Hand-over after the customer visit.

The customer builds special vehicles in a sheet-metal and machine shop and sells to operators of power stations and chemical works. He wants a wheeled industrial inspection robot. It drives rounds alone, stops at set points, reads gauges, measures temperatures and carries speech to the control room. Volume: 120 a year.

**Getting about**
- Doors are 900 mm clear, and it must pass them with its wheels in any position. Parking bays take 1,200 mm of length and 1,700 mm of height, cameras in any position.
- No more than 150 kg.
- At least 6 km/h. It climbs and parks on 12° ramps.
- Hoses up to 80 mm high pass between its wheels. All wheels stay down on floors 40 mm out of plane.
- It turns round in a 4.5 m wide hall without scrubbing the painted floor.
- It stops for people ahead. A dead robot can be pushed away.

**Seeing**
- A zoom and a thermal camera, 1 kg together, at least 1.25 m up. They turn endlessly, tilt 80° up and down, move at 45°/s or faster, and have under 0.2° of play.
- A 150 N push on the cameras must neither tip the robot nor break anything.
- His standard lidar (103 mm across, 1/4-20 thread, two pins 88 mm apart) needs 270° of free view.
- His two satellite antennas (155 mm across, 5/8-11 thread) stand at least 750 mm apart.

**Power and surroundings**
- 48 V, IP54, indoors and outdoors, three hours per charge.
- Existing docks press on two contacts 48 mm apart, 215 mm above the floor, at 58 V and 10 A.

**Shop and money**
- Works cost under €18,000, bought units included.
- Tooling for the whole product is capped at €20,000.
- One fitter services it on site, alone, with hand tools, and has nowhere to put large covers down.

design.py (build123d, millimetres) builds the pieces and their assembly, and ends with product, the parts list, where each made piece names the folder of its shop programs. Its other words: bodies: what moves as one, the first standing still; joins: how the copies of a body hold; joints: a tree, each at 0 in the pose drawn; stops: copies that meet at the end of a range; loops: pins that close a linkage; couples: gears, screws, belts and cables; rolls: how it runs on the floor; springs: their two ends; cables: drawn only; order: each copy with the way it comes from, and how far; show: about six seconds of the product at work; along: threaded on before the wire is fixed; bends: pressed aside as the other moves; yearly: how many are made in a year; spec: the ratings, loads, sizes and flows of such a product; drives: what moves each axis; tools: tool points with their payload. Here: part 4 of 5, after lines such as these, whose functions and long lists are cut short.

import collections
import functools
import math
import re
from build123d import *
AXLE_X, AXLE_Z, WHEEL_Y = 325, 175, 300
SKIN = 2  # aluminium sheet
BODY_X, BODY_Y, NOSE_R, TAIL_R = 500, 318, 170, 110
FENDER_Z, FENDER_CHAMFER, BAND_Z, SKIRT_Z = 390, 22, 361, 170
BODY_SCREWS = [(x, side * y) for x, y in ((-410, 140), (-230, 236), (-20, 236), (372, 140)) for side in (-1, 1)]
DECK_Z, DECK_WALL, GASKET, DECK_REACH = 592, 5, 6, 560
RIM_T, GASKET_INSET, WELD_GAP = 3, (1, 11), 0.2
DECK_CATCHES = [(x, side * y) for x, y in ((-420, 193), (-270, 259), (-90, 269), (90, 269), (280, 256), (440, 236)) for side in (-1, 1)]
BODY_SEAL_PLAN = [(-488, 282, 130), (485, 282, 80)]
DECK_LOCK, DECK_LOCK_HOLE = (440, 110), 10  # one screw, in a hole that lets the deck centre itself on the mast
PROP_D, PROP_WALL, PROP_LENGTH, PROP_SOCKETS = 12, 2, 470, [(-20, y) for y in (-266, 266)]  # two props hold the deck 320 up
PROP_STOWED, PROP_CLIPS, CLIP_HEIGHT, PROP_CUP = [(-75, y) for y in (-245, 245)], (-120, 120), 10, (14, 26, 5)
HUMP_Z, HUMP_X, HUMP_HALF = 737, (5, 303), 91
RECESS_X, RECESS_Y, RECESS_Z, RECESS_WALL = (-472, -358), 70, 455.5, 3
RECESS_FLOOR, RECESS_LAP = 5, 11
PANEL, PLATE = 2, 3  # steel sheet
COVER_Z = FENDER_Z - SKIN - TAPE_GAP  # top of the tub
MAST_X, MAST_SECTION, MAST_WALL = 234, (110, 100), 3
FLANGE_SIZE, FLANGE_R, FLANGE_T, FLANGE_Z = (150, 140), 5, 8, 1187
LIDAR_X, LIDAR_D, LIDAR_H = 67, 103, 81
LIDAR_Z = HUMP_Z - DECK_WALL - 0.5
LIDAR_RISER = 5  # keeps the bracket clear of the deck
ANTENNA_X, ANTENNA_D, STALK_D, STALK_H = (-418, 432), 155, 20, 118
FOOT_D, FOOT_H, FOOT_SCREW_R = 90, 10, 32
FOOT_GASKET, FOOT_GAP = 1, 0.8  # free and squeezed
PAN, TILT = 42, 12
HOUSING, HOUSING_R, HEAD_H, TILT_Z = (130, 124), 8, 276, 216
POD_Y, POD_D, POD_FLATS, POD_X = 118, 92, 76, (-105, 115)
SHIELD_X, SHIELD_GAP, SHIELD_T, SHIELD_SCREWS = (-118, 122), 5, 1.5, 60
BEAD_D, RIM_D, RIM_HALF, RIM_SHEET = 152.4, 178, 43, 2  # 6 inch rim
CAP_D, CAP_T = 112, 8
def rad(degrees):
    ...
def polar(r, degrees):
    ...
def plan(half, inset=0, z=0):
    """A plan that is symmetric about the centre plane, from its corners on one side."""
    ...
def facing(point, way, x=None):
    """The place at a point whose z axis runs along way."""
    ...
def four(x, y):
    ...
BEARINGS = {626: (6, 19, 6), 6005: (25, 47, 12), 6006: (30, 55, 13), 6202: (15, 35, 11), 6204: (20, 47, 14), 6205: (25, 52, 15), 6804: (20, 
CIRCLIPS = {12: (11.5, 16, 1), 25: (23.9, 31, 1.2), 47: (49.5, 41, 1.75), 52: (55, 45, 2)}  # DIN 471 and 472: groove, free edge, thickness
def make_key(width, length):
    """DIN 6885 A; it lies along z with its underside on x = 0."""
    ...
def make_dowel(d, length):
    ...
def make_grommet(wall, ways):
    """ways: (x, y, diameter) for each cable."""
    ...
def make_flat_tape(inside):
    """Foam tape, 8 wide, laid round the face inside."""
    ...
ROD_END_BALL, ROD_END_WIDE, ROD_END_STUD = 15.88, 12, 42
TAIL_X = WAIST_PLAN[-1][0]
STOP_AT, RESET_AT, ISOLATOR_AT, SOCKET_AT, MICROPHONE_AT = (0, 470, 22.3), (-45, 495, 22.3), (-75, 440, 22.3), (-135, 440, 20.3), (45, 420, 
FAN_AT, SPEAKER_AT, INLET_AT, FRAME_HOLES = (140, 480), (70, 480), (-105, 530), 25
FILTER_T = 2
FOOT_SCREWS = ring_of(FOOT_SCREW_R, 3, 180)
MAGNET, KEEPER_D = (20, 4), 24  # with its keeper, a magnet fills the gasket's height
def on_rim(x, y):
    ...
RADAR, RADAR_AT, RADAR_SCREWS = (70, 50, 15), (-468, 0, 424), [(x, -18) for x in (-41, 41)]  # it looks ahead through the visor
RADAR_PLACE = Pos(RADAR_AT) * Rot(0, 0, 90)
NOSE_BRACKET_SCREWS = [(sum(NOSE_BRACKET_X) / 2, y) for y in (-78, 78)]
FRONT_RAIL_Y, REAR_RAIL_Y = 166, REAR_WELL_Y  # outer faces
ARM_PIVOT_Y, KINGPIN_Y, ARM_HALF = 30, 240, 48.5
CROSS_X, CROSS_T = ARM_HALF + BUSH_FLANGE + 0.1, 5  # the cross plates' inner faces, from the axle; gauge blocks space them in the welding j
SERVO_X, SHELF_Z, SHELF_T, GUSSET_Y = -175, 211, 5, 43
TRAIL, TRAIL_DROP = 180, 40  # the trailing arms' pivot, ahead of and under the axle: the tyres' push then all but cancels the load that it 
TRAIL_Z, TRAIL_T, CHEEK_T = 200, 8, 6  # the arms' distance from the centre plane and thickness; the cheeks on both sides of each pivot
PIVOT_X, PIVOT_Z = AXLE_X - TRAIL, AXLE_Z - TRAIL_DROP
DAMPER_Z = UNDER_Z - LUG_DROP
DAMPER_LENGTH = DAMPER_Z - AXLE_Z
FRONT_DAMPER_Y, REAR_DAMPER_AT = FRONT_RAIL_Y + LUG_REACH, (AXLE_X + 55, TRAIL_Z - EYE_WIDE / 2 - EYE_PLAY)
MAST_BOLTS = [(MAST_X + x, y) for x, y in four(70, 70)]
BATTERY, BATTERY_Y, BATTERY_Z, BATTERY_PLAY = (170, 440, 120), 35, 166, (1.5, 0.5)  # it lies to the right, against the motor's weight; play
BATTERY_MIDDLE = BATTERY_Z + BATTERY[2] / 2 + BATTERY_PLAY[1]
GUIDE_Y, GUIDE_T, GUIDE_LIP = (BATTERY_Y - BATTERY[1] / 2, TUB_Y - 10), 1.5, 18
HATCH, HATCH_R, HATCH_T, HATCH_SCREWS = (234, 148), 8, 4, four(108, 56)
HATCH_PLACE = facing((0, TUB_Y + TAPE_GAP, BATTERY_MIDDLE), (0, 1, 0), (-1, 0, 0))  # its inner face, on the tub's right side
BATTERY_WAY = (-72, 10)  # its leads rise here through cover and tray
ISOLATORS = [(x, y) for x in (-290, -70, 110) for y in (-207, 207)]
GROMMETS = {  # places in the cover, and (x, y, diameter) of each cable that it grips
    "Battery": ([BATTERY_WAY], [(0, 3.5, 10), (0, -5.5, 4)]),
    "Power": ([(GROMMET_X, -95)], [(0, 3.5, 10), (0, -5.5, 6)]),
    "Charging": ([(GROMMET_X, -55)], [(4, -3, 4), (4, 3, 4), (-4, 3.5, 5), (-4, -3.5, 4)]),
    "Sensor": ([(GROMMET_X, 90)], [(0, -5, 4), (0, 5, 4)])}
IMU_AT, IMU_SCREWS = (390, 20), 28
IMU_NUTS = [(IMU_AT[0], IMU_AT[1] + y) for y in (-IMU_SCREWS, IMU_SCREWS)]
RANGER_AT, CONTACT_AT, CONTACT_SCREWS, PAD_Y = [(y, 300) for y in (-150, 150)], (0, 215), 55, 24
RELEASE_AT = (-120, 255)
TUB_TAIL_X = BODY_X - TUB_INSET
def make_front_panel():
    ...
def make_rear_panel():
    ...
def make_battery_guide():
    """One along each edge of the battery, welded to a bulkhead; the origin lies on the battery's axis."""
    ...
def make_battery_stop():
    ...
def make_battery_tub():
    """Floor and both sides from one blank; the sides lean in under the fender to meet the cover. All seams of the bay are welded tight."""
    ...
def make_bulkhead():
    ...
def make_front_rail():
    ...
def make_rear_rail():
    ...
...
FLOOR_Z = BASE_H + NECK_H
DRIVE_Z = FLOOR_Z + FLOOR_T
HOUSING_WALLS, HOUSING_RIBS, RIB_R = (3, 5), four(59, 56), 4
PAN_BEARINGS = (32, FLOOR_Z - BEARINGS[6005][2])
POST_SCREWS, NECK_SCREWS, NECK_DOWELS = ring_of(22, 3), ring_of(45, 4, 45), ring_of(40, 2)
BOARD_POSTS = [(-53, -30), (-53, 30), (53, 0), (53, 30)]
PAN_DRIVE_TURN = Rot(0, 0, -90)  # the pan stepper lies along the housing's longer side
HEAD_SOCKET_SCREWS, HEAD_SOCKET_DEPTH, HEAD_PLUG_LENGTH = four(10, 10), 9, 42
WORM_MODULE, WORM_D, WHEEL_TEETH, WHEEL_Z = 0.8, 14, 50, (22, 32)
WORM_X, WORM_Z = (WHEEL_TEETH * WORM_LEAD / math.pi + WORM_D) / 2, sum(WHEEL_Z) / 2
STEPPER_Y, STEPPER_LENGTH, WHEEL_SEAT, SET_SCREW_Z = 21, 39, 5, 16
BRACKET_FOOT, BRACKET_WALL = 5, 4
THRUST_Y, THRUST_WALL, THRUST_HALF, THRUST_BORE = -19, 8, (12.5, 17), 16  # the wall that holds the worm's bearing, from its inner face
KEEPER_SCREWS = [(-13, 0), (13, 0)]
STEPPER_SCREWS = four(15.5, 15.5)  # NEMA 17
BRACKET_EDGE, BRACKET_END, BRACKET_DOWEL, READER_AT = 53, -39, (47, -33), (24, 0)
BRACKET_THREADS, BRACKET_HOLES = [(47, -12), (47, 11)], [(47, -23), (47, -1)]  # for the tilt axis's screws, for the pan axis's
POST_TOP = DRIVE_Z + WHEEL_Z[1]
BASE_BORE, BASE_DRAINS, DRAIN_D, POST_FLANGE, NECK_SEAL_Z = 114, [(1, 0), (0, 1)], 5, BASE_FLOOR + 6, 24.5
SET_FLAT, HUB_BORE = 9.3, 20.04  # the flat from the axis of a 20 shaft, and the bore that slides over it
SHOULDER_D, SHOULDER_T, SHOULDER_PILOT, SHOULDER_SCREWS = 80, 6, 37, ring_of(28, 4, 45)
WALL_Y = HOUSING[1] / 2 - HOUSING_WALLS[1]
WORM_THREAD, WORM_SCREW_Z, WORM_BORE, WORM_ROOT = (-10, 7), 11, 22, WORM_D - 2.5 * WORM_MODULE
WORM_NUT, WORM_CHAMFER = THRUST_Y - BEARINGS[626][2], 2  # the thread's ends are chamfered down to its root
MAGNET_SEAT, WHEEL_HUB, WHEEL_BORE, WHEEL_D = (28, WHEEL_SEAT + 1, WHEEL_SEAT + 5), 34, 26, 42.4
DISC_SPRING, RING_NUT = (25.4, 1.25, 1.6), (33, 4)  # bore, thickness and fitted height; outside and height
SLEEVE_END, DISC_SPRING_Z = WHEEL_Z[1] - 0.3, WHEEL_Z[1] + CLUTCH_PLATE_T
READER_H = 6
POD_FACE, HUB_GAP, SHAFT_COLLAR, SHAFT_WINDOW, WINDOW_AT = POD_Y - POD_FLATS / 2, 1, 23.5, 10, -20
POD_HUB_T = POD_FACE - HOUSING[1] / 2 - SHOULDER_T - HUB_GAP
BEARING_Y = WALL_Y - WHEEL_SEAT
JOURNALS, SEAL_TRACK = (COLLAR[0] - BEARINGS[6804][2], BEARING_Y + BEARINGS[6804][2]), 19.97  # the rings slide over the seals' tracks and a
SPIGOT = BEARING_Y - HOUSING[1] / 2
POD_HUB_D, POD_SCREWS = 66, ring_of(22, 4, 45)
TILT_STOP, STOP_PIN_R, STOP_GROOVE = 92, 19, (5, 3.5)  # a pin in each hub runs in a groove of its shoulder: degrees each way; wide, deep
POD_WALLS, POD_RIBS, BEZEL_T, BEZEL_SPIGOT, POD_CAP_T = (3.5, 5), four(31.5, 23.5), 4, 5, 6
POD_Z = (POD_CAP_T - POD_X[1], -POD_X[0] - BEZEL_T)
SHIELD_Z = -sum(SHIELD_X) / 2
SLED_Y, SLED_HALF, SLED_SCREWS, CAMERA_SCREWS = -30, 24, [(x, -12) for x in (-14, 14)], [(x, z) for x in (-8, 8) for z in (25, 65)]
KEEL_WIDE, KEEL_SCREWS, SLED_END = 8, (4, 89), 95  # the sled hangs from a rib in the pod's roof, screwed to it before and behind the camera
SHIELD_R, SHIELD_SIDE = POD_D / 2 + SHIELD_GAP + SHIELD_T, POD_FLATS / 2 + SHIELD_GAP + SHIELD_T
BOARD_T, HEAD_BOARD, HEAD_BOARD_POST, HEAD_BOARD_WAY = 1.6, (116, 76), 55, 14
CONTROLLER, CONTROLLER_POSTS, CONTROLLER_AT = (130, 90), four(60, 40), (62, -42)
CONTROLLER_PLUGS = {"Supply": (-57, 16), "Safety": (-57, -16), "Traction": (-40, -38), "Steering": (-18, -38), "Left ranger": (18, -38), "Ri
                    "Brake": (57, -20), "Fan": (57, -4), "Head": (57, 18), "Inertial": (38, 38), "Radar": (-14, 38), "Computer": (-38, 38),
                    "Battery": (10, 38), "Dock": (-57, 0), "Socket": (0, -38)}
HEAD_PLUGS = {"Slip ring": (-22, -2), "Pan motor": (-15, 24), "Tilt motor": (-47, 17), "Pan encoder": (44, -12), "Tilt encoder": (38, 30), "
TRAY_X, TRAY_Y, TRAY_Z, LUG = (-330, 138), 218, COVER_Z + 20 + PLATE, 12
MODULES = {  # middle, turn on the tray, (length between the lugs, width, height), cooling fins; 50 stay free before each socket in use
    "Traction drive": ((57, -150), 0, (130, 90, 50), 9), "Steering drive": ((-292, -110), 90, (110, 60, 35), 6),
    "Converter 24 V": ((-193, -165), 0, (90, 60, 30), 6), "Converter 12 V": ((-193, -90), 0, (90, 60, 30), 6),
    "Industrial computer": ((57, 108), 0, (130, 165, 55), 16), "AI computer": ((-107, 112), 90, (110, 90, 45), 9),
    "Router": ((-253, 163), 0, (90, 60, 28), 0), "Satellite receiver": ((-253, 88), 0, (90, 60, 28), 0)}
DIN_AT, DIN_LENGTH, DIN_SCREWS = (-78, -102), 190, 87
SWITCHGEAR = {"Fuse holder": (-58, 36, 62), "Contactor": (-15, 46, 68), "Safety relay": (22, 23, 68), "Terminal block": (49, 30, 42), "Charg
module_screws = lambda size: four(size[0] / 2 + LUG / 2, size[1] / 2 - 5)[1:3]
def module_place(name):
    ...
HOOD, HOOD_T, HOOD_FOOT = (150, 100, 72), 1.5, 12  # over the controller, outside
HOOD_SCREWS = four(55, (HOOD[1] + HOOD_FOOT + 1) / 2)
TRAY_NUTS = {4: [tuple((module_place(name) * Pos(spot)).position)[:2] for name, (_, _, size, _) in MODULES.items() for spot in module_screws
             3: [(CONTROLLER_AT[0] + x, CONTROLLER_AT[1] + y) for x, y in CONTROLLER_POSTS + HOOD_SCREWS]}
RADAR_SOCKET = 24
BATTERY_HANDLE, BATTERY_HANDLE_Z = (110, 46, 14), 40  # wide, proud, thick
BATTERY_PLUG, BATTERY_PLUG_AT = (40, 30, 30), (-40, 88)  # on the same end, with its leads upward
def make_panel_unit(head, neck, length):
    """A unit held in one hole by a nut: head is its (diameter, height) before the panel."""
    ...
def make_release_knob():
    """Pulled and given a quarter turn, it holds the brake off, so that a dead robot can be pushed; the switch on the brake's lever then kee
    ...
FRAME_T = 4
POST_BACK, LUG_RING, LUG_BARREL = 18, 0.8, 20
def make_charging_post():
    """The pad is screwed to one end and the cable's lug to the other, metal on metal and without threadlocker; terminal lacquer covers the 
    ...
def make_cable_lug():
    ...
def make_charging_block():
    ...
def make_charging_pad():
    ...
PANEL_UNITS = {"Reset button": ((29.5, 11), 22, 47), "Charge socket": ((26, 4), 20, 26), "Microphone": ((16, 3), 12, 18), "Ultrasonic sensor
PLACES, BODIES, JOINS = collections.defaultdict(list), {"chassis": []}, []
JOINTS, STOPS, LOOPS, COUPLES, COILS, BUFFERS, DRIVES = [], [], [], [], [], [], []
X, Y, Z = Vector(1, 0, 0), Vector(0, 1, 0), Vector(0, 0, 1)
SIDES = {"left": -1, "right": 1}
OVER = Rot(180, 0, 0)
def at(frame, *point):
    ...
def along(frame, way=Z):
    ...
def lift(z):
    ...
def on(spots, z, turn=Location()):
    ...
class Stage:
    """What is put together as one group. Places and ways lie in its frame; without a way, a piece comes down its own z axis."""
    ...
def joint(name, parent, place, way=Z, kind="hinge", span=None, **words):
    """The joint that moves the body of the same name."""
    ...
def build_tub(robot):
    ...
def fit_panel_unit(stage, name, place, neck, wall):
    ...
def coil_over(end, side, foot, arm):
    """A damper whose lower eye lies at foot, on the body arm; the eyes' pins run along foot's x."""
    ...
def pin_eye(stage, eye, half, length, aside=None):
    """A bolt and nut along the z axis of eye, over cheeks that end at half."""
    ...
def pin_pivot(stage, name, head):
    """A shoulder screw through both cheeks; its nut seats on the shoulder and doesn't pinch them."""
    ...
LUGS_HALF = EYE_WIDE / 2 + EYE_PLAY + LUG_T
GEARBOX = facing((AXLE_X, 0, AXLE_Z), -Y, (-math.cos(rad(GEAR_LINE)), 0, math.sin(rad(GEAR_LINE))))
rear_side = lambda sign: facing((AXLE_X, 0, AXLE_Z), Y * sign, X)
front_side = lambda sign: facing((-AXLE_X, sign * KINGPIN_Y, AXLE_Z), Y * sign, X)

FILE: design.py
def build_gearbox():
    axle, lay_axis, motor_face = Stage("rear axle", "rear axle", GEARBOX), Pos(LAY_X), Pos(MOTOR_X, 0, CASE_HALF)
    case = axle.fit("Gearcase")
    motor, rotor = axle.unit("Traction motor", "Traction rotor", motor_face, "traction rotor")
    axle.screws("Cap", 5, 20, [motor_face * place for place in on(MOTOR_SCREWS, MOTOR_FLANGE)])
    axle.step([axle.enter(name, motor_face * lift(MOTOR_LENGTH), body) for name, body in (("Brake", None), ("Release switch", None), ("Brake disc", "traction rotor"))], Z, 100)
    axle.screws("Cap", 4, 50, [motor_face * place for place in on(BRAKE_SCREWS, MOTOR_LENGTH + BRAKE_LENGTH)])
    axle.each("Case dowel", on(CASE_DOWELS, 8, OVER), press=case)
    lay, diff = Stage("lay shaft", "lay shaft", GEARBOX * lay_axis), Stage("differential", "rear drive", GEARBOX)
    shaft = lay.fit("Lay shaft")
    lay.fit("Gear key", Pos(6.5, 0, LAY_KEY[0]), X, 20)
    first = lay.fit("First gear", press=shaft)
    carrier = diff.enter("Differential", Location())
    suns = [diff.enter("Side gear", GEARBOX.inverse() * rear_side(sign), f"rear {side} wheel") for side, sign in SIDES.items()]
    diff.step([carrier, *suns], Z, 0)
    final = diff.fit("Final gear")
    diff.screws("Cap", 6, 20, on(DIFF_SCREWS, FINAL_Z[0] - 8, OVER))
    for stage, size, journal in ((diff, 6006, carrier), (lay, 6202, shaft)):
        for end, way in ((Location(), Z), (OVER, -Z)):
            stage.bearing(size, end * lift(CASE_ROOM), way, stage.body, "rear axle", journal)
    cover = Stage("gearcase cover", "rear axle", GEARBOX * OVER)
    cover.fit("Gearcase cover")
    cover.fit("Oil plug", Pos(OIL_PLUG_AT[0], -OIL_PLUG_AT[1], CASE_HALF))
    gears = Stage("gear set", frame=GEARBOX)  # both shafts go in together, in mesh
    for stage in (lay, diff):
        gears.take(stage, -X, 60)
    for stage in (gears, cover):
        axle.take(stage, -Z, 120)
    axle.screws("Cap", 6, 70, on(CASE_SCREWS, -CASE_HALF, OVER))
    joint("rear axle", "chassis", Pos(PIVOT_X, 0, PIVOT_Z), -Y, span=REAR_SWING)
    joint("rear drive", "rear axle", GEARBOX)
    joint("lay shaft", "rear axle", GEARBOX * lay_axis)
    joint("traction rotor", "rear axle", GEARBOX * motor_face)
    COUPLES.append({"follows": "lay shaft", "drive": "rear drive", "ratio": -STAGE_2[2] / STAGE_2[1], "between": [shaft, final]})
    COUPLES.append({"follows": "traction rotor", "drive": "lay shaft", "ratio": -STAGE_1[2] / STAGE_1[1], "between": [rotor, first]})
    for side, sun in zip(SIDES, suns):
        joint(f"rear {side} wheel", "rear axle", GEARBOX)
        COUPLES.append({"follows": f"rear {side} wheel", "drive": "rear drive", "ratio": 1, "between": [sun, carrier], "unit": True})  # in a bend the wheels differ and the carrier turns at their mean
    DRIVES.append({"joint": "rear drive", "by": [motor, rotor], "rated": 75, "peak": 150, "speed": 720, "brake": True})  # the peak is for kerbs: the drive's ramp allows 1.5 m/s2
    return axle


def build_rear_axle(robot):
    axle, inward = build_gearbox(), GEARBOX.inverse()
    for side, sign in SIDES.items():
        wheel, frame = f"rear {side} wheel", rear_side(sign)
        arm, drive = Stage(f"{side} trailing arm", "rear axle", frame), Stage(f"{side} half shaft", wheel, frame)
        tube = arm.fit("Axle tube")
        plate = arm.fit("Trailing arm", lift(TRAIL_Z) * OVER if sign > 0 else lift(TRAIL_Z + TRAIL_T), -Z, 180, weld=tube)
        flange = lift(CASE_HALF + TRAIL_T) * Rot(0, 0, GEAR_LINE)
        arm.fit("Axle flange", flange, -Z, weld=tube)
        pivot = Pos(-TRAIL, sign * TRAIL_DROP)
        boss = arm.fit("Pivot boss", pivot, weld=plate)
        arm.fit("Bush", pivot * lift(BOSS_END), press=boss)
        arm.fit("Bush", pivot * lift(TRAIL_Z) * OVER, press=boss)
        shaft = drive.fit("Half shaft")
        drive.bearing(6205, lift(OUTER_BEARING), Z, wheel, "rear axle", shaft, tube)
        drive.fit("Circlip 25", lift(OUTER_CLIP), snap=shaft)
        outward, here = Z * -sign, inward * frame
        axle.take(arm, outward, 60)
        for spot in FLANGE_SCREWS:
            axle.screws("Cap", 6, 18, [here * flange * Pos(spot)], aside=[Vector(along(here * flange, Vector(spot))) * 0.6])
        axle.take(drive, outward, 300)
        axle.fit("Circlip 52", here * lift(OUTER_CLIP), snap=tube)
        axle.fit("Axle seal", here * lift(TUBE_END) * OVER, outward, press=tube)
        axle.fit("Hub key", here * Pos(6.5, 0, HUB_KEY[0]), Vector(along(here, X)), 20, wheel)
        axle.fit("Rear hub", here, body=wheel)
        axle.fit("Large washer M8", here * lift(HUB_SEAT[1]), body=wheel)
        axle.screws("Button", 8, 16, [here * lift(HUB_SEAT[1] + 2)], wheel)
        foot = Pos(REAR_DAMPER_AT[0], sign * REAR_DAMPER_AT[1], AXLE_Z) * Rot(0, 0, 90)
        axle.take(coil_over("Rear", side, foot, "rear axle"), Vector(along(inward, X)), 80)
        eye = here * Pos(REAR_DAMPER_AT[0] - AXLE_X)
        sleeve_end = eye * lift(TRAIL_Z - 2 * SLEEVE_HALF) * OVER
        axle.fit("Large washer M8", sleeve_end, travel=30)
        axle.screws("Button", 8, 40, [sleeve_end * lift(2)])
        axle.fit("Nyloc nut M8", eye * lift(TRAIL_Z + TRAIL_T), travel=20)
    robot.take(axle, -Z, 260)
    for sign in SIDES.values():
        pin_pivot(robot, "Pivot pin", facing((PIVOT_X, sign * (REAR_RAIL_Y + CHEEK_T), PIVOT_Z), Y * sign))
        pin_eye(robot, facing((REAR_DAMPER_AT[0], sign * REAR_DAMPER_AT[1], DAMPER_Z), Y * -sign), LUGS_HALF, 40, [X * 40])


BALL_X, BALL_Z = SERVO_X - STEERING_BALL[0], AXLE_Z


def build_front_corner(robot, side, sign):
    name, knuckle_name, wheel = f"{side} swing arm", f"{side} knuckle", f"front {side} wheel"
    flip, root, pin = Rot(90 - 90 * sign, 0, 0), Pos(-AXLE_X, sign * ARM_PIVOT_Y, AXLE_Z), Pos(-AXLE_X, sign * KINGPIN_Y, AXLE_Z)
    corner, stub, hub = Stage(name, name), Stage(knuckle_name, knuckle_name), Stage(f"front {side} hub", wheel, front_side(sign))
    arm = corner.fit("Swing arm", root * flip)
    for way in (-1, 1):
        corner.fit("Bush", root * facing(X * way * ARM_HALF, X * way), press=arm)
        corner.fit("Bush", pin * facing(Z * way * ARM_T / 2, Z * way), press=arm)
    knuckle = stub.fit("Knuckle" if sign > 0 else "Left knuckle", pin * flip)
    stub.fit("Stub axle", front_side(sign), Y * -sign, press=knuckle)
    stub.fit("Stub spacer", front_side(sign))
    barrel = hub.fit("Front hub")
    for z in (HUB_BEARINGS + BEARINGS[6204][2], HUB_BEARINGS):
        hub.bearing(6204, lift(z), -Z, knuckle_name, wheel, seat=barrel)
    hub.fit("Circlip 47", lift(HUB_BEARINGS - CIRCLIPS[47][2]), -Z, snap=barrel)
    stub.take(hub, Y * sign, 60)
    stub.fit("Lock nut", front_side(sign) * lift(STUB_NUT))
    corner.take(stub, Y * sign, 60)
    kingpin = corner.fit("Kingpin", pin * lift(FORK_H), body=knuckle_name, press=knuckle)
    corner.fit("Circlip 12", pin * lift(FORK_H + KINGPIN_CLIP), -Z, body=knuckle_name, snap=kingpin)
    foot = Pos(-AXLE_X, sign * FRONT_DAMPER_Y, AXLE_Z)
    corner.take(coil_over("Front", side, foot, name), Z, 80)
    pin_eye(corner, foot * Rot(0, -90, 0), 20, 55)
    robot.take(corner, -Z, 260)
    pin_pivot(robot, "Arm pin", root * facing(X * (CROSS_X + CROSS_T), X))
    pin_eye(robot, foot * lift(DAMPER_LENGTH) * Rot(0, 90, 0), LUGS_HALF, 40)
    joint(name, "chassis", root, X * sign, span=FRONT_SWING)
    joint(knuckle_name, name, pin, span=sorted(sign * lock for lock in LOCKS))
    STOPS.append({"joint": knuckle_name, "at": sign * LOCKS[0], "between": [knuckle, arm]})
    joint(wheel, knuckle_name, pin, -Y)


def build_steering(robot):
    flange, foot = Pos(SERVO_X, 0, SHELF_Z + SHELF_T), Pos(SERVO_X, 0, STEERING_Z)
    servo = robot.unit("Steering servo", "Steering servo shaft", flange, "steering", travel=260)
    robot.fit("Servo seal", Pos(SERVO_X, 0, COVER_Z + 2), travel=40, glue=servo[0])
    robot.screws("Cap", 5, 12, [flange * place for place in on(SERVO_SCREWS, -SHELF_T, OVER)])
    robot.fit("Steering arm", foot, -Z, body="steering")
    robot.fit("Large washer M5", foot * OVER, body="steering")
    robot.screws("Cap", 5, 12, [foot * OVER * lift(2)], "steering")
    joint("steering", "chassis", foot, span=(-STEER, STEER))
    DRIVES.append({"joint": "steering", "by": servo, "rated": 30, "peak": 60, "speed": 60, "brake": False})
    for side, sign in SIDES.items():
        name, middle = f"{side} tie rod", Pos(BALL_X, sign * (STEERING_BALL[1] + TIE_SPAN / 2), BALL_Z)
        rod, balls = Stage(name, name, middle), {"steering": -sign, f"{side} knuckle": sign}
        rod.fit("Tie rod", Rot(90, 0, 0))
        for body, way in balls.items():
            end = Stage(f"{name} end at {body}", name, middle * Pos(0, way * TIE_SPAN / 2) * Rot(0, 0, -90 * way))
            end.unit("Rod end", "Rod end ball", Location(), body)
            end.fit("Thin nut M8", facing((TIE_GAP - 4, 0, 0), X))
            rod.take(end, Y * way, 40)
        robot.fit("Ball spacer", middle * Pos(0, -sign * TIE_SPAN / 2, LEVER_Z), -Z, 40, "steering")
        robot.take(rod, -Z, 80)
        for body, way in balls.items():
            robot.screws("Button", 8, 25, [middle * Pos(0, way * TIE_SPAN / 2, -ROD_END_WIDE / 2) * OVER], body)
        joint(name, "steering", middle * Pos(0, -sign * TIE_SPAN / 2), kind="ball", range={"tilt": [-10.5, 10.5], "lean": [-10.5, 10.5], "turn": [-35, 35]})
        LOOPS.append({"between": [name, f"{side} knuckle"], "at": at(middle, 0, sign * TIE_SPAN / 2), "type": "ball"})


def build_wheels(robot):
    for name, frame, y in [(f"{end} {side} wheel", place(sign), y) for end, place, y in (("front", front_side, KINGPIN_Y), ("rear", rear_side, 0)) for side, sign in SIDES.items()]:
        middle = frame * lift(WHEEL_Y - y)
        wheel = Stage(name, name, middle)
        inner = wheel.fit("Rim half", OVER)
        tyre = wheel.fit("Tyre", press=inner)
        wheel.fit("Rim half", press=tyre)
        robot.take(wheel, Vector(along(middle)), 150)
        robot.screws("Button", 8, 16, [middle * place for place in on(WHEEL_BOLTS, RIM_SHEET)], name)
        robot.fit("Hub cap", middle * lift(RIM_SHEET), body=name)
        robot.screws("Countersunk", 4, 20, [middle * place for place in on(CAP_SCREWS, RIM_SHEET + CAP_T)], name)


def build_battery(robot):
    robot.fit("Battery", Pos(0, BATTERY_Y, BATTERY_Z), Y, BODY_Y - GUIDE_Y[0])
    door = Stage("battery hatch", frame=HATCH_PLACE)
    hatch = door.fit("Battery hatch")
    door.fit("Hatch seal", OVER, glue=hatch)
    door.each("Hatch spacer", on(HATCH_SCREWS, 0, OVER), glue=hatch)
    door.fit("Hatch pad", Pos(0, BATTERY_Z + BATTERY_HANDLE_Z - BATTERY_MIDDLE), -Z, glue=hatch)
    robot.take(door, Y, 40)
    robot.screws("Button", 6, 12, [HATCH_PLACE * place for place in on(HATCH_SCREWS, HATCH_T)])


def build_electrics(robot):
    robot.fit("Inertial unit", Pos(*IMU_AT, COVER_Z) * Rot(0, 0, 90))
    robot.screws("Cap", 4, 8, on(IMU_NUTS, COVER_Z + 2))
    robot.each("Isolator", on(ISOLATORS, COVER_Z))
    tray = Stage("electronics tray")
    plate = tray.fit("Electronics tray")
    for d, spots in TRAY_NUTS.items():
        tray.each(f"Clinch nut M{d}", on(spots, TRAY_Z - PLATE, OVER), 10, press=plate)
    tray.fit("Open grommet", Pos(*BATTERY_WAY, TRAY_Z), snap=plate)
    for name, (_, _, size, _) in MODULES.items():
        tray.fit(name, module_place(name))
        tray.screws("Cap", 4, 8, [module_place(name) * place for place in on(module_screws(size), 2)])
    din, board = Pos(*DIN_AT, TRAY_Z), Pos(*CONTROLLER_AT, TRAY_Z)
    rail = tray.fit("DIN rail", din)
    tray.screws("Button", 4, 8, [din * Pos(0, y, 1) for y in (-DIN_SCREWS, DIN_SCREWS)])
    for name, (y, *_) in SWITCHGEAR.items():
        tray.fit(name, din * Pos(0, y), snap=rail)
    tray.each("Short standoff", [board * place for place in on(CONTROLLER_POSTS, 0)])
    tray.fit("Vehicle controller", board * lift(8))
    tray.screws("Button", 3, 6, [board * place for place in on(CONTROLLER_POSTS, 8 + BOARD_T)])
    robot.take(tray, Z, 100)
    robot.screws("Button", 6, 8, on(ISOLATORS, TRAY_Z))


ANTENNA_SEATS = [(Pos(ANTENNA_X[0], 0, RECESS_Z + SKIN), SKIN + RECESS_FLOOR), (Pos(ANTENNA_X[1], 0, DECK_Z), DECK_WALL)]  # with the thickness under each
ANTENNA_FEET = [seat * lift(FOOT_GAP) for seat, _ in ANTENNA_SEATS]


def build_body(robot):
    body, tail = Stage("body"), lambda y, z: facing((TAIL_X, y, z), X, Y)
    fender = body.fit("Fender")
    nose = body.fit("Nose band", way=-X, travel=200, weld=fender)
    body.fit("Tail band", way=X, travel=200, weld=fender)
    waist = body.fit("Waist", travel=250, weld=fender)
    wall = body.fit("Side wall", travel=250, weld=[fender, nose, waist])
    rim = body.fit("Deck rim", travel=160, weld=[wall, waist])
    body.fit("Visor", way=-X, travel=180, glue=wall)
    body.fit("Clinch nut M6", on_rim(*DECK_LOCK) * lift(-RIM_T) * OVER, travel=10, press=rim)
    for name, (y, z, d) in (("Stop button", STOP_AT), ("Reset button", RESET_AT), ("Isolator switch", ISOLATOR_AT), ("Charge socket", SOCKET_AT), ("Microphone", MICROPHONE_AT)):
        fit_panel_unit(body, name, tail(y, z), int(d), SKIN)
    for spot in (FAN_AT, SPEAKER_AT, INLET_AT):
        body.fit("Vent filter", tail(*spot) * lift(-SKIN), -X, glue=waist)
    for name, spot, depth, length in (("Fan", FAN_AT, 25, 35), ("Speaker", SPEAKER_AT, FRAME_T, 14)):
        corners = [tail(*spot) * place for place in on(four(FRAME_HOLES, FRAME_HOLES), 0)]
        body.fit(name, tail(*spot) * lift(-SKIN - FILTER_T), -X)
        body.screws("Button", 4, length, corners)
        body.each("Nyloc nut M4", [place * lift(-SKIN - FILTER_T - depth) * OVER for place in corners], 100)
    body.fit("Deck gasket", travel=160, glue=rim)
    for spot in DECK_CATCHES:
        body.fit("Deck magnet", on_rim(*spot), travel=30, glue=rim)
    body.fit("Deck spacer", on_rim(*DECK_LOCK), glue=rim)
    robot.each("Spacer washer M6", on(BODY_SCREWS, COVER_Z), glue="Tub cover-1")
    robot.take(body, Z, 350)
    robot.screws("Button", 6, 12, on(BODY_SCREWS, FENDER_Z))
    for x, y in PROP_STOWED:
        way_out = [Y * -y / 6, Z * 250]
        clips = robot.each("Prop clip", [Pos(x + offset, y, FENDER_Z) for offset in PROP_CLIPS], 40, way_out, glue=fender)
        robot.fit("Deck prop", facing((x - PROP_LENGTH / 2, y, FENDER_Z + CLIP_HEIGHT), X), Z, 40, aside=way_out, snap=clips)
    radar = Stage("radar")
    bracket = radar.fit("Nose bracket")
    radar.each("Clinch nut M4", [RADAR_PLACE * place for place in on(RADAR_SCREWS, -PLATE, OVER)], 10, press=bracket)
    radar.fit("Radar", RADAR_PLACE)
    radar.screws("Cap", 4, 8, [RADAR_PLACE * place for place in on(RADAR_SCREWS, 2)])
    robot.take(radar, X, 20, [Z * 100])
    robot.screws("Button", 6, 10, on(NOSE_BRACKET_SCREWS, COVER_Z + PLATE))


def build_deck():
    """With its one screw out, it is peeled off the magnets by its lip and slides up the mast onto the props. The antennas go with it."""
    deck = Stage("deck")
    shell = deck.fit("Deck")
    deck.fit("Ground plate", glue=deck.fit("Nose recess", way=-Z, glue=shell))
    for k, spot in enumerate(DECK_CATCHES, 1):
        deck.fit("Magnet keeper", on_rim(*spot) * lift(MAGNET[1]), -Z, 30, glue=shell, magnet=f"Deck magnet-{k}")
    for x, y in PROP_SOCKETS:
        deck.fit("Prop cup", on_rim(x + 1, y) * lift(GASKET - PROP_CUP[2]), -Z, 30, glue=shell)
    for (seat, under), foot in zip(ANTENNA_SEATS, ANTENNA_FEET):
        backing = Stage(f"deck pad at {seat.position.X:.0f}", frame=seat * lift(-under))
        backing.each("Clinch nut M5", on(FOOT_SCREWS, -PLATE, OVER), 10, press=backing.fit("Deck pad"))
        deck.take(backing, -Z, 40)
        deck.fit("Foot gasket", seat * lift(FOOT_GASKET))
        deck.fit("Antenna foot", foot)
        deck.screws("Countersunk", 5, 25, [foot * place for place in on(FOOT_SCREWS, FOOT_H)])  # with sealant under their heads
        deck.fit("Antenna stalk", foot * lift(FOOT_H))
        deck.fit("Antenna", foot * lift(FOOT_H + STALK_H))
    return deck


AERIALS = [facing((MAST_X, sign * MAST_SECTION[1] / 2, AERIAL_Z), Y * sign, -Z) for sign in SIDES.values()]


def build_mast(robot):
    mast, axis = Stage("mast"), Pos(MAST_X)
    column = mast.fit("Mast", axis * lift(MAST_Z))
    mast.fit("Open grommet", facing((MAST_X - MAST_SECTION[0] / 2, *MAST_INLET), -X), travel=30, snap=column)
    for place in AERIALS:
        mast.fit("Radio aerial", place, travel=30, glue=column)
    mast.fit("Mast foot", axis * lift(COVER_Z), -Z)
    mast.screws("Countersunk", 8, 30, [axis * place for place in on(MAST_SCREWS, COVER_Z, OVER)])
    lidar, place = Stage("lidar"), Pos(LIDAR_X, 0, LIDAR_Z)
    bracket = lidar.fit("Lidar bracket")
    lidar.each("Lidar pin", [place * Pos(0, y, -LIDAR_RISER - LIDAR_PLATE) for y in (-LIDAR_PINS, LIDAR_PINS)], press=bracket)
    lidar.fit("Lidar riser", place)
    lidar.unit("Lidar", "Lidar window", place, "chassis")
    lidar.fit("Lidar screw", place * lift(-LIDAR_RISER - LIDAR_PLATE) * OVER)
    mast.take(lidar, -X, 100)
    mast.screws("Cap", 5, 12, [facing((MAST_X - MAST_SECTION[0] / 2 - LIDAR_PLATE, y, z), -X) for y, z in LIDAR_SCREWS])
    robot.take(mast, Z, 260)
    robot.screws("Cap", 8, 25, on(MAST_BOLTS, MAST_Z))
    hood = Pos(*CONTROLLER_AT, TRAY_Z)  # once all leads are plugged in
    robot.fit("Controller hood", hood)
    robot.screws("Button", 3, 8, [hood * place for place in on(HOOD_SCREWS, HOOD_T)], aside=[Z * 100])
    robot.take(build_deck(), Z, 800)
    robot.fit("Sealing washer M6", Pos(*DECK_LOCK, DECK_Z))
    robot.screws("Button", 6, 20, [Pos(*DECK_LOCK, DECK_Z + 2)])
    for name, x, travel in (("Mast collar", MAST_X, 500), ("Lidar collar", LIDAR_X, 100)):
        robot.fit(name, Pos(x, 0, HUMP_Z), travel=travel, glue="Deck-1")
    robot.fit("Mast flange", FLANGE)
    robot.screws("Countersunk", 8, 25, [FLANGE * place for place in on(MAST_SCREWS, 0)])


FLANGE = Pos(MAST_X, 0, FLANGE_Z)
HEAD = FLANGE * Rot(0, 0, PAN)
PODS = HEAD * lift(TILT_Z) * Rot(0, TILT, 0)
PAN_DRIVE, TILT_DRIVE = HEAD * lift(DRIVE_Z) * PAN_DRIVE_TURN, HEAD * facing((0, WALL_Y, TILT_Z), -Y, Z)


def build_worm_drive(axis, frame, body, angle):
    """The worm's half of an axis that stands at angle; the bracket sits on body."""
    drive, name = Stage(f"{axis} drive", body, frame), f"{axis} worm"
    spindle = facing((WORM_X, 0, WORM_Z), Y, -X) * Rot(0, 0, WHEEL_TEETH * angle)
    face = facing((WORM_X, STEPPER_Y, WORM_Z), -Y, X)
    bracket = drive.fit("Worm bracket")
    drive.fit("Encoder reader", Pos(*READER_AT, BRACKET_FOOT))
    drive.screws("Cap", 3, 10, [Pos(*READER_AT, BRACKET_FOOT + READER_H)])
    drive.bearing(626, spindle * lift(WORM_NUT), Y, name, body, seat=bracket)
    wall = facing((WORM_X, THRUST_Y, WORM_Z), Y, Z)
    drive.fit("Bearing keeper", wall * lift(PLATE), Z, 40)
    drive.screws("Cap", 3, 12, [wall * place for place in on(KEEPER_SCREWS, -THRUST_WALL, OVER)])
    worm = drive.fit("Worm", spindle, body=name)
    drive.fit("Nyloc nut M6", spindle * lift(WORM_NUT) * OVER, travel=20, body=name)
    motor = drive.step([drive.enter("Stepper", face), drive.enter("Stepper shaft", face * Rot(0, 0, -WHEEL_TEETH * angle), name)], Y, 60)
    drive.screws("Button", 3, 8, [face * place for place in on(STEPPER_SCREWS, BRACKET_WALL)])
    drive.screws("Set", 3, 4, [spindle * facing((-6, 0, WORM_SCREW_Z), -X)], name)
    joint(name, body, frame * spindle)
    DRIVES.append({"joint": axis, "by": motor, "rated": 3, "peak": 4, "speed": 60, "brake": False})  # the worm locks itself
    return drive, worm


def build_worm_wheel(axis, frame, body, worm):
    wheel = Stage(f"{axis} wheel", body, frame)
    wheel.fit("Encoder magnet", lift(MAGNET_SEAT[1]), -Z, glue=wheel.fit("Clutch hub"))
    gear = wheel.fit("Worm wheel")
    for name, z in (("Clutch plate", WHEEL_Z[1]), ("Disc spring", DISC_SPRING_Z), ("Ring nut", DISC_SPRING_Z + DISC_SPRING[2])):
        wheel.fit(name, lift(z), travel=30)
    COUPLES.append({"follows": f"{axis} worm", "drive": axis, "ratio": WHEEL_TEETH, "between": [worm, gear]})
    return wheel

def set_screw(stage, frame, length, body):
    """Its cup point bears on the flat that faces the x axis of frame."""
    stage.screws("Set", 6, length, [stage.frame.inverse() * frame * facing((SET_FLAT + length, 0, 0), X)], body)


def build_pod(camera, sign):
    upright = PODS * facing((0, sign * POD_Y, 0), -X, -Y)
    pod = Stage(f"{camera.lower()} pod", "tilt", upright)
    tube = pod.fit("Zoom pod" if sign > 0 else "Pod")
    hub = upright.inverse() * PODS * facing((0, sign * (POD_FACE - POD_HUB_T), 0), Y * sign, -Z)
    pin = pod.fit("Head dowel", hub * Pos(-STOP_PIN_R, 0, 6) * OVER, travel=20, press=pod.fit("Pod hub", hub, X * sign))
    pod.screws("Countersunk", 4, 16, [hub * place for place in on(POD_SCREWS, 0, OVER)])
    face = lift(POD_Z[1] + BEZEL_T)
    pod.fit(f"{camera} window", face, glue=pod.fit(f"{camera} bezel", face, glue=tube))
    sled = Stage(f"{camera.lower()} camera", "tilt", upright * Rot(0, 0, 180))
    sled.each("Clinch nut M3", [facing((0, SLED_Y, z), Y) for z in KEEL_SCREWS], 10, press=sled.fit("Camera sled"))
    sled.fit("Pod cap", lift(POD_Z[0]), -Z)
    sled.screws("Button", 3, 6, on(SLED_SCREWS, POD_Z[0] + SKIN))
    sled.fit(f"{camera} camera", way=Y)
    sled.screws("Button", 3, 6, [facing((x, SLED_Y - SKIN, z), -Y) for x, z in CAMERA_SCREWS])
    pod.take(sled, -Z, 240)
    pod.screws("Countersunk", 3, 12, on(POD_RIBS, POD_Z[0] - POD_CAP_T, OVER))
    pod.screws("Button", 3, 20, [facing((0, POD_D / 2, z), Y) for z in KEEL_SCREWS])  # with sealant, under the sunshield
    shield = lift(SHIELD_Z) * Rot(0, 90 + 90 * sign, 0)
    outside = lambda x: [shield * facing((x, 0, z), X) for z in (-SHIELD_SCREWS, SHIELD_SCREWS)]
    pod.each("Shield spacer", outside(POD_FLATS / 2))
    pod.fit("Sunshield", shield, Y)
    pod.screws("Button", 3, 10, outside(SHIELD_SIDE))
    return pod, upright * hub * lift(POD_HUB_T / 2), pin


def build_tilt():
    housing, outer = Stage("head housing", "pan", HEAD), HOUSING[1] / 2
    box = housing.fit("Head housing", lift(DRIVE_Z))
    drive, worm = build_worm_drive("tilt", TILT_DRIVE, "pan", TILT)
    housing.take(drive, Z, 100)
    outside = HEAD.inverse() * TILT_DRIVE * lift(-HOUSING_WALLS[1])
    housing.fit("Head dowel", outside * Pos(BRACKET_DOWEL), Y, 20, press=box)
    housing.screws("Button", 5, 10, [outside * place for place in on(BRACKET_THREADS, 0, OVER)])
    shaft_frame, seats = PODS * facing((0, 0, 0), Y, -Z), {}
    spindle = Stage("tilt shaft", "tilt", shaft_frame)  # both bearings are pressed on by their inner rings, the right one with the shaft stood on its left end
    shaft = spindle.fit("Tilt shaft")
    spindle.bearing(6804, lift(JOURNALS[0]), -Z, "tilt", "pan", shaft)
    housing.take(build_worm_wheel("tilt", TILT_DRIVE * Rot(0, 0, -TILT), "tilt", worm), -Z, 160)
    housing.take(spindle, -Y, 170)
    housing.bearing(6804, HEAD.inverse() * shaft_frame * lift(BEARING_Y), Y, "tilt", "pan", shaft)
    for sign in (1, -1):  # the shoulders slide on last, over a sleeve that shields their seals from the flats
        place = facing((0, sign * outer, TILT_Z), Y * sign, Z)
        shoulder = Stage(f"shoulder {'right' if sign > 0 else 'left'}", "pan", HEAD * place)
        seat = seats[sign] = shoulder.fit("Shoulder")
        shoulder.fit("Tilt seal", lift(SPIGOT + 14) * OVER, -Z, press=seat)
        if sign < 0:
            shoulder.fit("Wave washer", lift(SPIGOT + BEARINGS[6804][2]) * OVER, travel=20)
        housing.take(shoulder, Y * sign, 60)
        housing.screws("Countersunk", 4, 10, [place * spot for spot in on(SHOULDER_SCREWS, SHOULDER_T)])
    housing.fit("Cable bush", HEAD.inverse() * shaft_frame * facing((SHAFT_COLLAR / 2, 0, WINDOW_AT), X), travel=150, body="tilt", glue=shaft)
    set_screw(housing, shaft_frame * lift(WALL_Y - SET_SCREW_Z), 8, "tilt")
    for camera, sign in (("Thermal", -1), ("Zoom", 1)):
        pod, hub, pin = build_pod(camera, sign)
        housing.take(pod, Y * sign, 40)
        set_screw(housing, hub, 20, "tilt")
    span = (-TILT_STOP - TILT, TILT_STOP - TILT)  # the absolute encoder needs no homing, and the drive stops 2 degrees short of these
    joint("tilt", "pan", PODS, Y, span=span)
    STOPS.extend({"joint": "tilt", "at": end, "between": [pin, seats[sign]]} for end in span)
    return housing


def build_head(robot):
    head, turned_by = Stage("head", "pan", FLANGE), Rot(0, 0, PAN)
    head.fit("Head base", body="chassis")
    post = head.fit("Pan post", PAN_DRIVE_TURN, body="chassis")
    head.screws("Countersunk", 5, 16, [PAN_DRIVE_TURN * place for place in on(POST_SCREWS, POST_FLANGE)], "chassis")
    neck = Stage("neck", "pan", HEAD)
    seat = neck.fit("Neck")
    neck.fit("Neck seal", lift(NECK_SEAL_Z), press=seat)
    neck.each("Head dowel", on(NECK_DOWELS, FLOOR_Z - 6), press=seat)
    neck.bearing(6005, lift(PAN_BEARINGS[0]), Z, "chassis", "pan", seat=seat)
    neck.fit("Pan spacer", body="chassis")
    neck.bearing(6005, lift(PAN_BEARINGS[1]), Z, "chassis", "pan", seat=seat)
    head.take(neck, Z, 120)
    head.fit("Circlip 25", lift(FLOOR_Z), body="chassis", snap=post)
    floor = head.fit("Head floor", turned_by * lift(DRIVE_Z))
    head.screws("Countersunk", 5, 16, [turned_by * place for place in on(NECK_SCREWS, DRIVE_Z)])
    drive, worm = build_worm_drive("pan", PAN_DRIVE, "pan", PAN)
    wheel, foot = FLANGE * lift(DRIVE_Z) * PAN_DRIVE_TURN, FLANGE.inverse() * PAN_DRIVE
    head.take(build_worm_wheel("pan", wheel * Rot(0, 0, 180), "chassis", worm), Z, 60)
    set_screw(head, wheel * lift(SET_SCREW_Z), 8, "chassis")
    head.take(drive, Vector(along(foot, X)), 80)
    head.fit("Head dowel", foot * Pos(*BRACKET_DOWEL, BRACKET_FOOT - 10), travel=60, press=floor)
    head.screws("Cap", 5, 12, [foot * place for place in on(BRACKET_HOLES, BRACKET_FOOT)])
    head.step([head.enter("Slip ring", lift(POST_TOP), "chassis", glue=post), head.enter("Slip ring rotor", lift(POST_TOP))], Z, 60)
    head.step([head.enter(name, Location(), "chassis") for name in ("Head socket", "Head plug")], -Z, 30)  # once it is wired to the slip ring's leads, which hang out of the post
    head.screws("Button", 3, 8, on(HEAD_SOCKET_SCREWS, -2, OVER), "chassis")
    head.each("Long standoff", [turned_by * place for place in on(BOARD_POSTS, DRIVE_Z)])
    head.fit("Head board", turned_by * lift(DRIVE_Z + HEAD_BOARD_POST))
    head.screws("Button", 3, 6, [turned_by * place for place in on(BOARD_POSTS, DRIVE_Z + HEAD_BOARD_POST + BOARD_T)])
    joint("pan", "chassis", FLANGE)
    head.take(build_tilt(), Z, 100)  # its four leads are plugged in while it is held 100 up
    head.screws("Button", 4, 16, [turned_by * place for place in on(HOUSING_RIBS, FLOOR_Z, OVER)])
    head.fit("Head lid", turned_by * lift(HEAD_H))
    head.screws("Countersunk", 3, 10, [turned_by * place for place in on(HOUSING_RIBS, HEAD_H)])
    robot.take(head, Z, 60)
    robot.screws("Button", 6, 16, [FLANGE * place for place in on(HEAD_BOLTS, -FLANGE_T, OVER)])


LADEN = {f"front {side} damper rod": 0 for side in SIDES}
ROBOT = Stage("robot")
build_tub(ROBOT)
build_rear_axle(ROBOT)
for side, sign in SIDES.items():
    build_front_corner(ROBOT, side, sign)
for build in (build_steering, build_battery, build_electrics, build_body, build_mast, build_head, build_wheels):
    build(ROBOT)


def copies(name, piece):
    return [place * piece for place in PLACES[name]]


# ======== Cables
def socket(name, end, k):
    length, width, height = MODULES[name][2]
    return at(module_place(name), end * (length / 2 + 4), k * width / 4, height / 2)


def terminal(name, side, offset=0):
    y, _, height = SWITCHGEAR[name]
    return DIN_AT[0] + 30 * side, DIN_AT[1] + y + offset, TRAY_Z + 0.65 * height


def plug(name):
    return CONTROLLER_AT[0] + CONTROLLER_PLUGS[name][0], CONTROLLER_AT[1] + CONTROLLER_PLUGS[name][1], TRAY_Z + 8 + BOARD_T


def head_plug(name):
    return *HEAD_PLUGS[name], DRIVE_Z + HEAD_BOARD_POST + BOARD_T


def behind(spot, length, y=0, z=0):
    return TAIL_X - length, spot[0] + y, spot[1] + z


def route(d, start, legs, end, body="chassis", frame=Location()):
    """Straight legs with bends of three diameters: "z490 x y" rises to 490, then runs to the end's x and to its y."""
    corners = [Vector(start)]
    for leg in legs.split():
        moves = dict(re.findall(r"([xyz])([-.\d]*)", leg))
        corners.append(Vector([(float(moves[k]) if moves[k] else b) if k in moves else a for k, a, b in zip("xyz", corners[-1], end)]))
    ways = [(b - a).normalized() for a, b in zip(corners, corners[1:])]
    cuts = [0, *(3.1 * d * math.tan(rad(a.get_angle(b)) / 2) for a, b in zip(ways, ways[1:])), 0]
    through = []
    for k, way in enumerate(ways):
        a, b = corners[k] + way * cuts[k], corners[k + 1] - way * cuts[k + 1]
        through += [[body, at(frame, *p), along(frame, way)] for p in ([a, b] if (b - a).dot(way) > 1 else [a if k == 0 else b])]
    return through


def cable(d, start, legs, end, body="chassis", frame=Location(), finish="black rubber", then=()):
    return {"d": d, "finish": finish, "through": route(d, start, legs, end, body, frame) + list(then)}


def to_axle(d, start, legs, loop, end, way):
    """It hangs from loop to the swinging axle."""
    return cable(d, start, legs, loop, then=[["rear axle", at(GEARBOX, *end), along(GEARBOX, way)]])


def slack(centre, r, rise, turns, start=0, body="chassis", frame=Location()):
    """A service loop: turns about an upright axis from the angle start, clockwise if negative."""
    quarters, sense = round(4 * abs(turns)), math.copysign(90, turns)
    way = lambda a: Vector(*polar(math.pi * r / 2, a + sense), rise / quarters).normalized()
    return [[body, at(frame * Pos(centre), *polar(r, start + k * sense), rise * k / quarters), along(frame, way(start + k * sense))] for k in range(quarters + 1)]


def to_camera(name, sign, rear):
    """A service loop over the board, then in by the tilt shaft's window. The crimped contacts are threaded through before they go into their plug."""
    loop = slack((44 * sign, -36, 176), 12, 14, -1.5 * sign, 90, "pan", HEAD)
    bight = [["pan", at(HEAD, 16 * sign, -47, 180), along(HEAD, X * -sign)], ["pan", at(HEAD, 4 * sign, -35, 178), along(HEAD, Y)]]
    inside = route(3.5, (1.9 * sign, WINDOW_AT, -22), "z y x", (-rear, sign * POD_Y, 0), "tilt", PODS)
    return cable(3.5, head_plug(name), "z", (0, 0, 163), "pan", HEAD, then=loop + bight + inside)


def to_head(start, legs, angle, finish):
    """Up the mast, with slack to draw the plug 150 out of the flange."""
    end = [["chassis", at(FLANGE, *polar(3, angle + 60), -HEAD_PLUG_LENGTH), [0, 0, 1]]]
    x, y = polar(28, angle - 60)
    return cable(5, start, f"{legs} z540 xyz640 z", (MAST_X + x, y, 820), finish=finish, then=slack((MAST_X, 0, 870), 25, 200, 2, angle) + end)


PACK = lambda x: (BATTERY_PLUG_AT[0] + x, BATTERY_Y + (BATTERY[1] + BATTERY_PLUG[1]) / 2, BATTERY_Z + BATTERY_PLUG_AT[1] + BATTERY_PLUG[2] / 2)
SERVO_TOP = lambda y: (SERVO_X, y, SHELF_Z + SHELF_T + sum(SERVO_LENGTHS))
ON_MOTOR = lambda z: (MOTOR_X - 15, -MOTOR_D / 2 - 4, CASE_HALF + z)
ON_SWITCH = (MOTOR_X - RELEASE_SWITCH[0] / 2, RELEASE_SWITCH_AT[1], CASE_HALF + MOTOR_LENGTH + RELEASE_SWITCH_AT[2] + RELEASE_SWITCH[2] / 2)
ANTENNA_SOCKETS = [at(foot, 0, 0, FOOT_H + STALK_H + STALK_STUDS[1] + 2) for foot in ANTENNA_FEET]
ON_RADAR = lambda side: at(RADAR_PLACE, side * RADAR_SOCKET, -RADAR[1] / 2 - 4, RADAR[2] / 2)
POWER, DATA = "orange rubber", "grey rubber"
# Rails. A cable holds the return core beside the live one; 10 across is 2 x 6 mm2, 8 is 2 x 4, 6 is 2 x 1.5. The frame carries no current.
#   48 V, 40 A: battery, fuse, isolator, contactor; to the traction drive (25 A, 50 peak) and the steering drive (8 A, 16 peak).
#   48 V, 10 A: second fuse, between isolator and contactor; to both converters.
#   58 V, 10 A: dock pads or charge socket, each through a diode of the charge guard and its 15 A fuse, to the contactor's supply side. Neither is live from inside.
#     That lead is 2 x 6 mm2, so the 40 A fuse guards it and the isolator cuts it; the main lead is the only one that leaves the pack's cells.
#   24 V, 8 A: converter, terminal block; to the safety relay and the vehicle controller, which feeds fan, rangers, radar, inertial unit, brake and head.
#     There a 1.5 A fuse guards electronics, sensors, fan and head board, a 3 A fuse what the safety relay switches, and 1.5 A behind it the steppers' way in the slip ring.
#   12 V, 12 A: converter, terminal block; to both computers, router, satellite receiver and the speaker's amplifier. The industrial computer feeds lidar and microphone.
# Drivers and inputs.
#   Traction motor, its Hall sensors and encoder: traction drive. Steering servo and its encoder: steering drive. Both on the controller's CAN, as are radar and inertial unit.
#   Stop button and the switch on the brake's release lever, two closed contacts each, in series: safety relay. Its three contacts drop the contactor,
#     the brake (1 A) and the head's steppers (1 A); the cameras and the head's encoders stay on. It stays off until both are closed again
#     and the reset button, in series with the contactor's mirror contact, is pressed and let go. So a released brake allows no driving.
#   The radar's near field, two closed contacts: the traction drive's forward inhibit. The drive brakes to a stand and holds; it still reverses and steers.
#   Battery's management board (charge, current, cell voltages, temperature): the controller's CAN. Voltage on the dock pads: an analogue input, from the charge guard.
#     The charge socket's contact: a digital input; the controller enables no drive while it is open.
#   Fan: the controller's second output. Rangers: its analogue inputs. Speaker's line input and microphone: industrial computer.
#   Steppers (1.2 A), both absolute ring encoders and the cameras' 12 V: head board, behind the slip ring. Each camera has its own Ethernet port on the AI computer.
#   Disc antennas: satellite receiver. Radio aerials: router, whose switch joins both computers and the satellite receiver.
CABLES = [
    cable(10, PACK(9), "z325 y200 x20y140 x-72y70 y13.5 z500 xy z", terminal("Fuse holder", -1, -8), finish=POWER),
    cable(10, behind(ISOLATOR_AT, 48, -6), "x345 x300y-168z505 x z", terminal("Fuse holder", 1, -8), finish=POWER),
    cable(10, terminal("Contactor", 1, -8), "z512 x130 x200y-70 x330 z x", behind(ISOLATOR_AT, 48, 5), finish=POWER),
    cable(10, terminal("Contactor", 1, 16), "z497 x0 x190y z x", socket("Traction drive", 1, 1), finish=POWER),
    cable(8, terminal("Contactor", -1, -12), "z482 x-150y-228 x-240z x y", socket("Steering drive", -1, 0), finish=POWER),
    cable(5, terminal("Contactor", 1, 5), "z470 x-14 y x z", terminal("Fuse holder", 1, 10), finish=POWER),
    cable(5, terminal("Fuse holder", -1, 10), "z466 x-127y z x", socket("Converter 24 V", 1, -1), finish=POWER),
    cable(5, socket("Converter 24 V", 1, 1), "x-128 y x", socket("Converter 12 V", 1, -1), finish=POWER),
    cable(5, socket("Converter 24 V", -1, 0), "x-258 z460 y x z", terminal("Terminal block", -1, 0)),
    cable(5, socket("Converter 12 V", 1, 1), "x-128 z470 xy z", terminal("Terminal block", -1, 6)),
    cable(5, terminal("Terminal block", 1, 0), "z462 xy z", plug("Supply")),
    cable(4, terminal("Terminal block", -1, -13), "z487 xy z", terminal("Safety relay", 1, 9.5)),
    cable(5, terminal("Terminal block", 1, 8), "z455 x-30y-20 y20z y x", socket("Industrial computer", -1, -1)),
    cable(5, terminal("Terminal block", -1, 12), "z465 x-136y-31 xy13 z y", socket("AI computer", -1, 1)),
    cable(4, terminal("Terminal block", -1, -5), "z478 x-140y-30 x-170y z x", socket("Router", 1, -1)),
    cable(4, terminal("Terminal block", -1, -9), "z484 x-150y-40 x-180y z x", socket("Satellite receiver", 1, 1)),
    cable(4, socket("Router", -1, -1), "x-342 y x", socket("Satellite receiver", -1, 1), finish=DATA),
    cable(4, at(AERIALS[0], AERIAL[0] / 2, 0, 6), "z600 x162z550 y170 x-60z496 x-200z462 x-290yz456 x-342z452 z x", socket("Router", -1, 0)),
    cable(4, at(AERIALS[1], AERIAL[0] / 2, 0, 6), "z555 y178 x150 x-60z496 x-200z462 x-290z456 x-342z452 z x", socket("Router", -1, 1)),
    cable(10, terminal("Charge guard", -1, -3), "z502 y z", terminal("Contactor", -1, 0), finish=POWER),
    cable(4, plug("Battery"), "z474 x-45 x-72y4.5 z305 y60 x-20y140 xy220 y z", PACK(-9), finish=DATA),
    cable(3, terminal("Charge guard", -1, 7), "z477 x-85 x-65y x z", plug("Dock"), finish=DATA),
    cable(3, behind(SOCKET_AT, 26, 6), "x400 z474 x290y x z", plug("Socket"), finish=DATA),
    cable(6, behind(SOCKET_AT, 26), "x400 z521 x y z", terminal("Charge guard", 1, -5), finish=POWER),
    *[cable(4, (TUB_TAIL_X - POST_BACK - 2.8, side * PAD_Y, CONTACT_AT[1] + LUG_BARREL), f"z345 x389y{-55 + 3 * side} z{533 + 3 * side} x{140 + 3 * side} y x60 x0z{505 + 3 * side} x z", terminal("Charge guard", 1, 4 + 2.5 * side), finish=POWER)
      for side in (-1, 1)],
    to_axle(10, socket("Traction drive", 1, 0), "x300 x385y-91.5z450 z260 x", (345, 0, 0), ON_MOTOR(40), X),
    to_axle(6, socket("Traction drive", 1, -1), "x310 x385y-100.5z425 z270 x", (345, 0, 0), ON_MOTOR(58), X),
    to_axle(5, plug("Brake"), "z450 x381y-51.5 z325 x335 y-205 z", (0, 0, 300), (MOTOR_X - 43.5, 0, CASE_HALF + MOTOR_LENGTH + 24), X),
    to_axle(5, (TUB_TAIL_X - 40, *RELEASE_AT), "x410 x345z x", (325, 0, 320), (MOTOR_X, -BRAKE_LEVER, CASE_HALF + MOTOR_LENGTH + 2), Z),  # the brake's Bowden cable
    to_axle(4, terminal("Safety relay", 1, -4), "z503 x345 x381y-58.5 z335 x323 y-194 z", (0, 0, 310), ON_SWITCH, X),
    cable(4, ON_RADAR(1), "x-330 x-260z468 x-150z495 x-115y-10 x-100 x-40z468 x-20y x z", plug("Radar"), finish=DATA),
    cable(4, ON_RADAR(-1), "x-345 x-270z470 x-165z495 y-141z489 x-27 y z x", socket("Traction drive", -1, -1)),
    cable(7, socket("Steering drive", 1, 0), "y-12 x-245z462 x z", SERVO_TOP(-12)),
    cable(5, socket("Steering drive", 1, -1), "y12 z462 x z", SERVO_TOP(12), finish=DATA),
    cable(5, behind(STOP_AT, 47), "x360 yz495 x z", terminal("Safety relay", 1, -9)),
    cable(4, behind(RESET_AT, 47), "x320 x295y-62 x200 x160y x z", terminal("Safety relay", 1, 5)),
    cable(4, terminal("Safety relay", -1, -4), "z482 y z", terminal("Contactor", -1, 8)),
    cable(4, terminal("Safety relay", 1, 0.5), "z474 xy z", plug("Safety")),
    cable(4, plug("Traction"), "z462 x-27 y z x", socket("Traction drive", -1, 1), finish=DATA),
    cable(4, plug("Steering"), "z468 y-50 x-12 x-40z489 x-150 x-245y-35z470 x z y", socket("Steering drive", 1, 1), finish=DATA),
    cable(4, plug("Computer"), "z462 x-34 y z x", socket("Industrial computer", -1, 0), finish=DATA),
    cable(4, plug("Inertial"), "z472 x158 y62 x340 yz x", (IMU_AT[0] - 24, IMU_AT[1], COVER_Z + 14), finish=DATA),
    *[cable(4, (TUB_TAIL_X - 45, y, z), f"x{425 + y / 30} y{90 + y / 30}z{335} x385 z{462 - y / 40} x{305 + y / 30} y x z", plug(name), finish=DATA) for name, (y, z) in zip(("Left ranger", "Right ranger"), RANGER_AT)],
    cable(3, behind(FAN_AT, 29, 27, 0), "x400 z503 x166 yz470 x z", plug("Fan")),
    cable(4, behind(SPEAKER_AT, 46, 8), "x340 yz x", socket("Industrial computer", 1, 1), finish=DATA),
    cable(4, behind(SPEAKER_AT, 46, -8), "x380 x320z535 x160 x20yz520 x z", terminal("Terminal block", 1, -8)),
    cable(4, behind(MICROPHONE_AT, 18), "x425 x415yz445 x200z x", socket("Industrial computer", 1, 0), finish=DATA),
    cable(5, socket("Router", 1, 0), "x-165 z475 x-50y z x", socket("Industrial computer", -1, 1), finish=DATA),
    cable(4, socket("Router", 1, 1), "x-165 y211 xz y", socket("AI computer", 1, 1), finish=DATA),
    cable(6, (LIDAR_LEAD_X, 0, LIDAR_Z), "z560 x150y z x", socket("Industrial computer", 1, -1), finish=DATA),
    cable(4, ANTENNA_SOCKETS[0], "z x", (-400, 0, 420), then=slack((-375, 30, 416), 30, -16, 2, -90) + route(4, (-345, 40, 404), "y58z415 x-330yz x", socket("Satellite receiver", -1, -1))),
    cable(4, ANTENNA_SOCKETS[1], "z", (0, 0, 572), then=slack((370, 0, 556), 45, -10, 1.75, 90) + route(4, (400, 73, 543), "x30z520 x-20z495 x-165z486 z x", socket("Satellite receiver", 1, -1))),
    to_head(plug("Head"), "z452 x152 y24 x250", 0, "black rubber"),
    to_head(socket("AI computer", -1, -1), "y30 z490 x10y21 x135z460 x157y30 x234", 120, DATA),
    to_head(socket("AI computer", -1, 0), "y22 z485 x10y14 x135z460 x160y24 x215", 240, DATA),
    cable(5, (0, 0, HEAD_SOCKET_DEPTH), "z", (0, 0, POST_TOP - 22), frame=FLANGE),
    cable(3.5, (0, 0, POST_TOP + 9), "z172 xy z", head_plug("Slip ring"), "pan", HEAD),
    cable(4, (40, 21.15 - WORM_X, DRIVE_Z + WORM_Z), "y50 x z180 y z", head_plug("Pan motor"), "pan", HEAD),
    cable(4, head_plug("Tilt motor"), "z", (0, 0, 165), "pan", HEAD, then=slack((-36, 31, 178), 14, 28, 1.75, -90, "pan", HEAD) + [["pan", at(HEAD, -50, 20, TILT_Z + WORM_X - 21.15), [0, 0, 1]]]),
    cable(2.5, (-3, -READER_AT[0] - 3.5, DRIVE_Z + 7.5), "y-42 z190 xy z", head_plug("Pan encoder"), "pan", HEAD, DATA),
    cable(2.5, (3, WALL_Y - 7.5, TILT_Z + READER_AT[0] + 3.5), "z260 y8 x58 z", (0, 0, 220), "pan", HEAD, DATA,
          slack((46, 18, 208), 12, -36, 2.25, 0, "pan", HEAD) + route(2.5, (*HEAD_PLUGS["Tilt encoder"], 162), "z", head_plug("Tilt encoder"), "pan", HEAD)),
    to_camera("Thermal", -1, 15),
    to_camera("Zoom", 1, 12),
]

if __name__ == "__main__":
    assembly = Compound(children=[
        *copies("Battery tub", make_battery_tub()),  # Battery tub
        *copies("Bulkhead", make_bulkhead()),  # Bulkhead
        *copies("Battery guide", make_battery_guide()),  # Battery guide
        *copies("Battery stop", make_battery_stop()),  # Battery stop
        *copies("Front rail", make_front_rail()),  # Front rail
        *copies("Rear rail", make_rear_rail()),  # Rear rail
        *copies("Pivot cheek", make_pivot_cheek()),  # Pivot cheek
        *copies("Cross plate", make_cross_plate()),  # Cross plate
        *copies("Servo shelf", make_servo_shelf()),  # Servo shelf
        *copies("Gusset", make_gusset()),  # Gusset
        *copies("Mast pedestal", make_mast_pedestal()),  # Mast pedestal
        *copies("Damper lug", make_damper_lug()),  # Damper lug
        *copies("Front panel", make_front_panel()),  # Front panel
        *copies("Rear panel", make_rear_panel()),  # Rear panel
        *copies("Tub cover", make_tub_cover()),  # Tub cover
        *copies("Battery grommet", make_grommet(PANEL, GROMMETS["Battery"][1])),  # Battery grommet
        *copies("Power grommet", make_grommet(PANEL, GROMMETS["Power"][1])),  # Power grommet
        *copies("Charging grommet", make_grommet(PANEL, GROMMETS["Charging"][1])),  # Charging grommet
        *copies("Sensor grommet", make_grommet(PANEL, GROMMETS["Sensor"][1])),  # Sensor grommet
        *copies("Body seal", make_flat_tape(plan(BODY_SEAL_PLAN, 8))),  # Body seal
        *copies("Ultrasonic sensor", make_panel_unit(*PANEL_UNITS["Ultrasonic sensor"])),  # Ultrasonic sensor
        *copies("Charging block", make_charging_block()),  # Charging block
        *copies("Charging pad", make_charging_pad()),  # Charging pad
        *copies("Charging post", make_charging_post()),  # Charging post
        *copies("Cable lug", make_cable_lug()),  # Cable lug
        *copies("Release knob", make_release_knob()),  # Release knob
        *copies("Nose ballast", make_nose_ballast()),  # Nose ballast
        *copies("Gearcase", make_gearcase()),  # Gearcase
        *copies("Traction motor", make_traction_motor()),  # Traction motor
        *copies("Traction rotor", make_traction_rotor()),  # Traction rotor
        *copies("Brake", make_brake_body()),  # Brake
        *copies("Release switch", make_release_switch()),  # Release switch
        *copies("Brake disc", make_brake_disc()),  # Brake disc
        *copies("Case dowel", make_dowel(6, 16)),  # Case dowel
        *copies("Lay shaft", make_lay_shaft()),  # Lay shaft
        *copies("Gear key", make_key(*LAY_KEY[1:])),  # Gear key
        *copies("First gear", make_first_gear()),  # First gear
        *copies("Differential", make_differential_case()),  # Differential
        *copies("Side gear", make_side_gear()),  # Side gear
        *copies("Final gear", make_final_gear()),  # Final gear
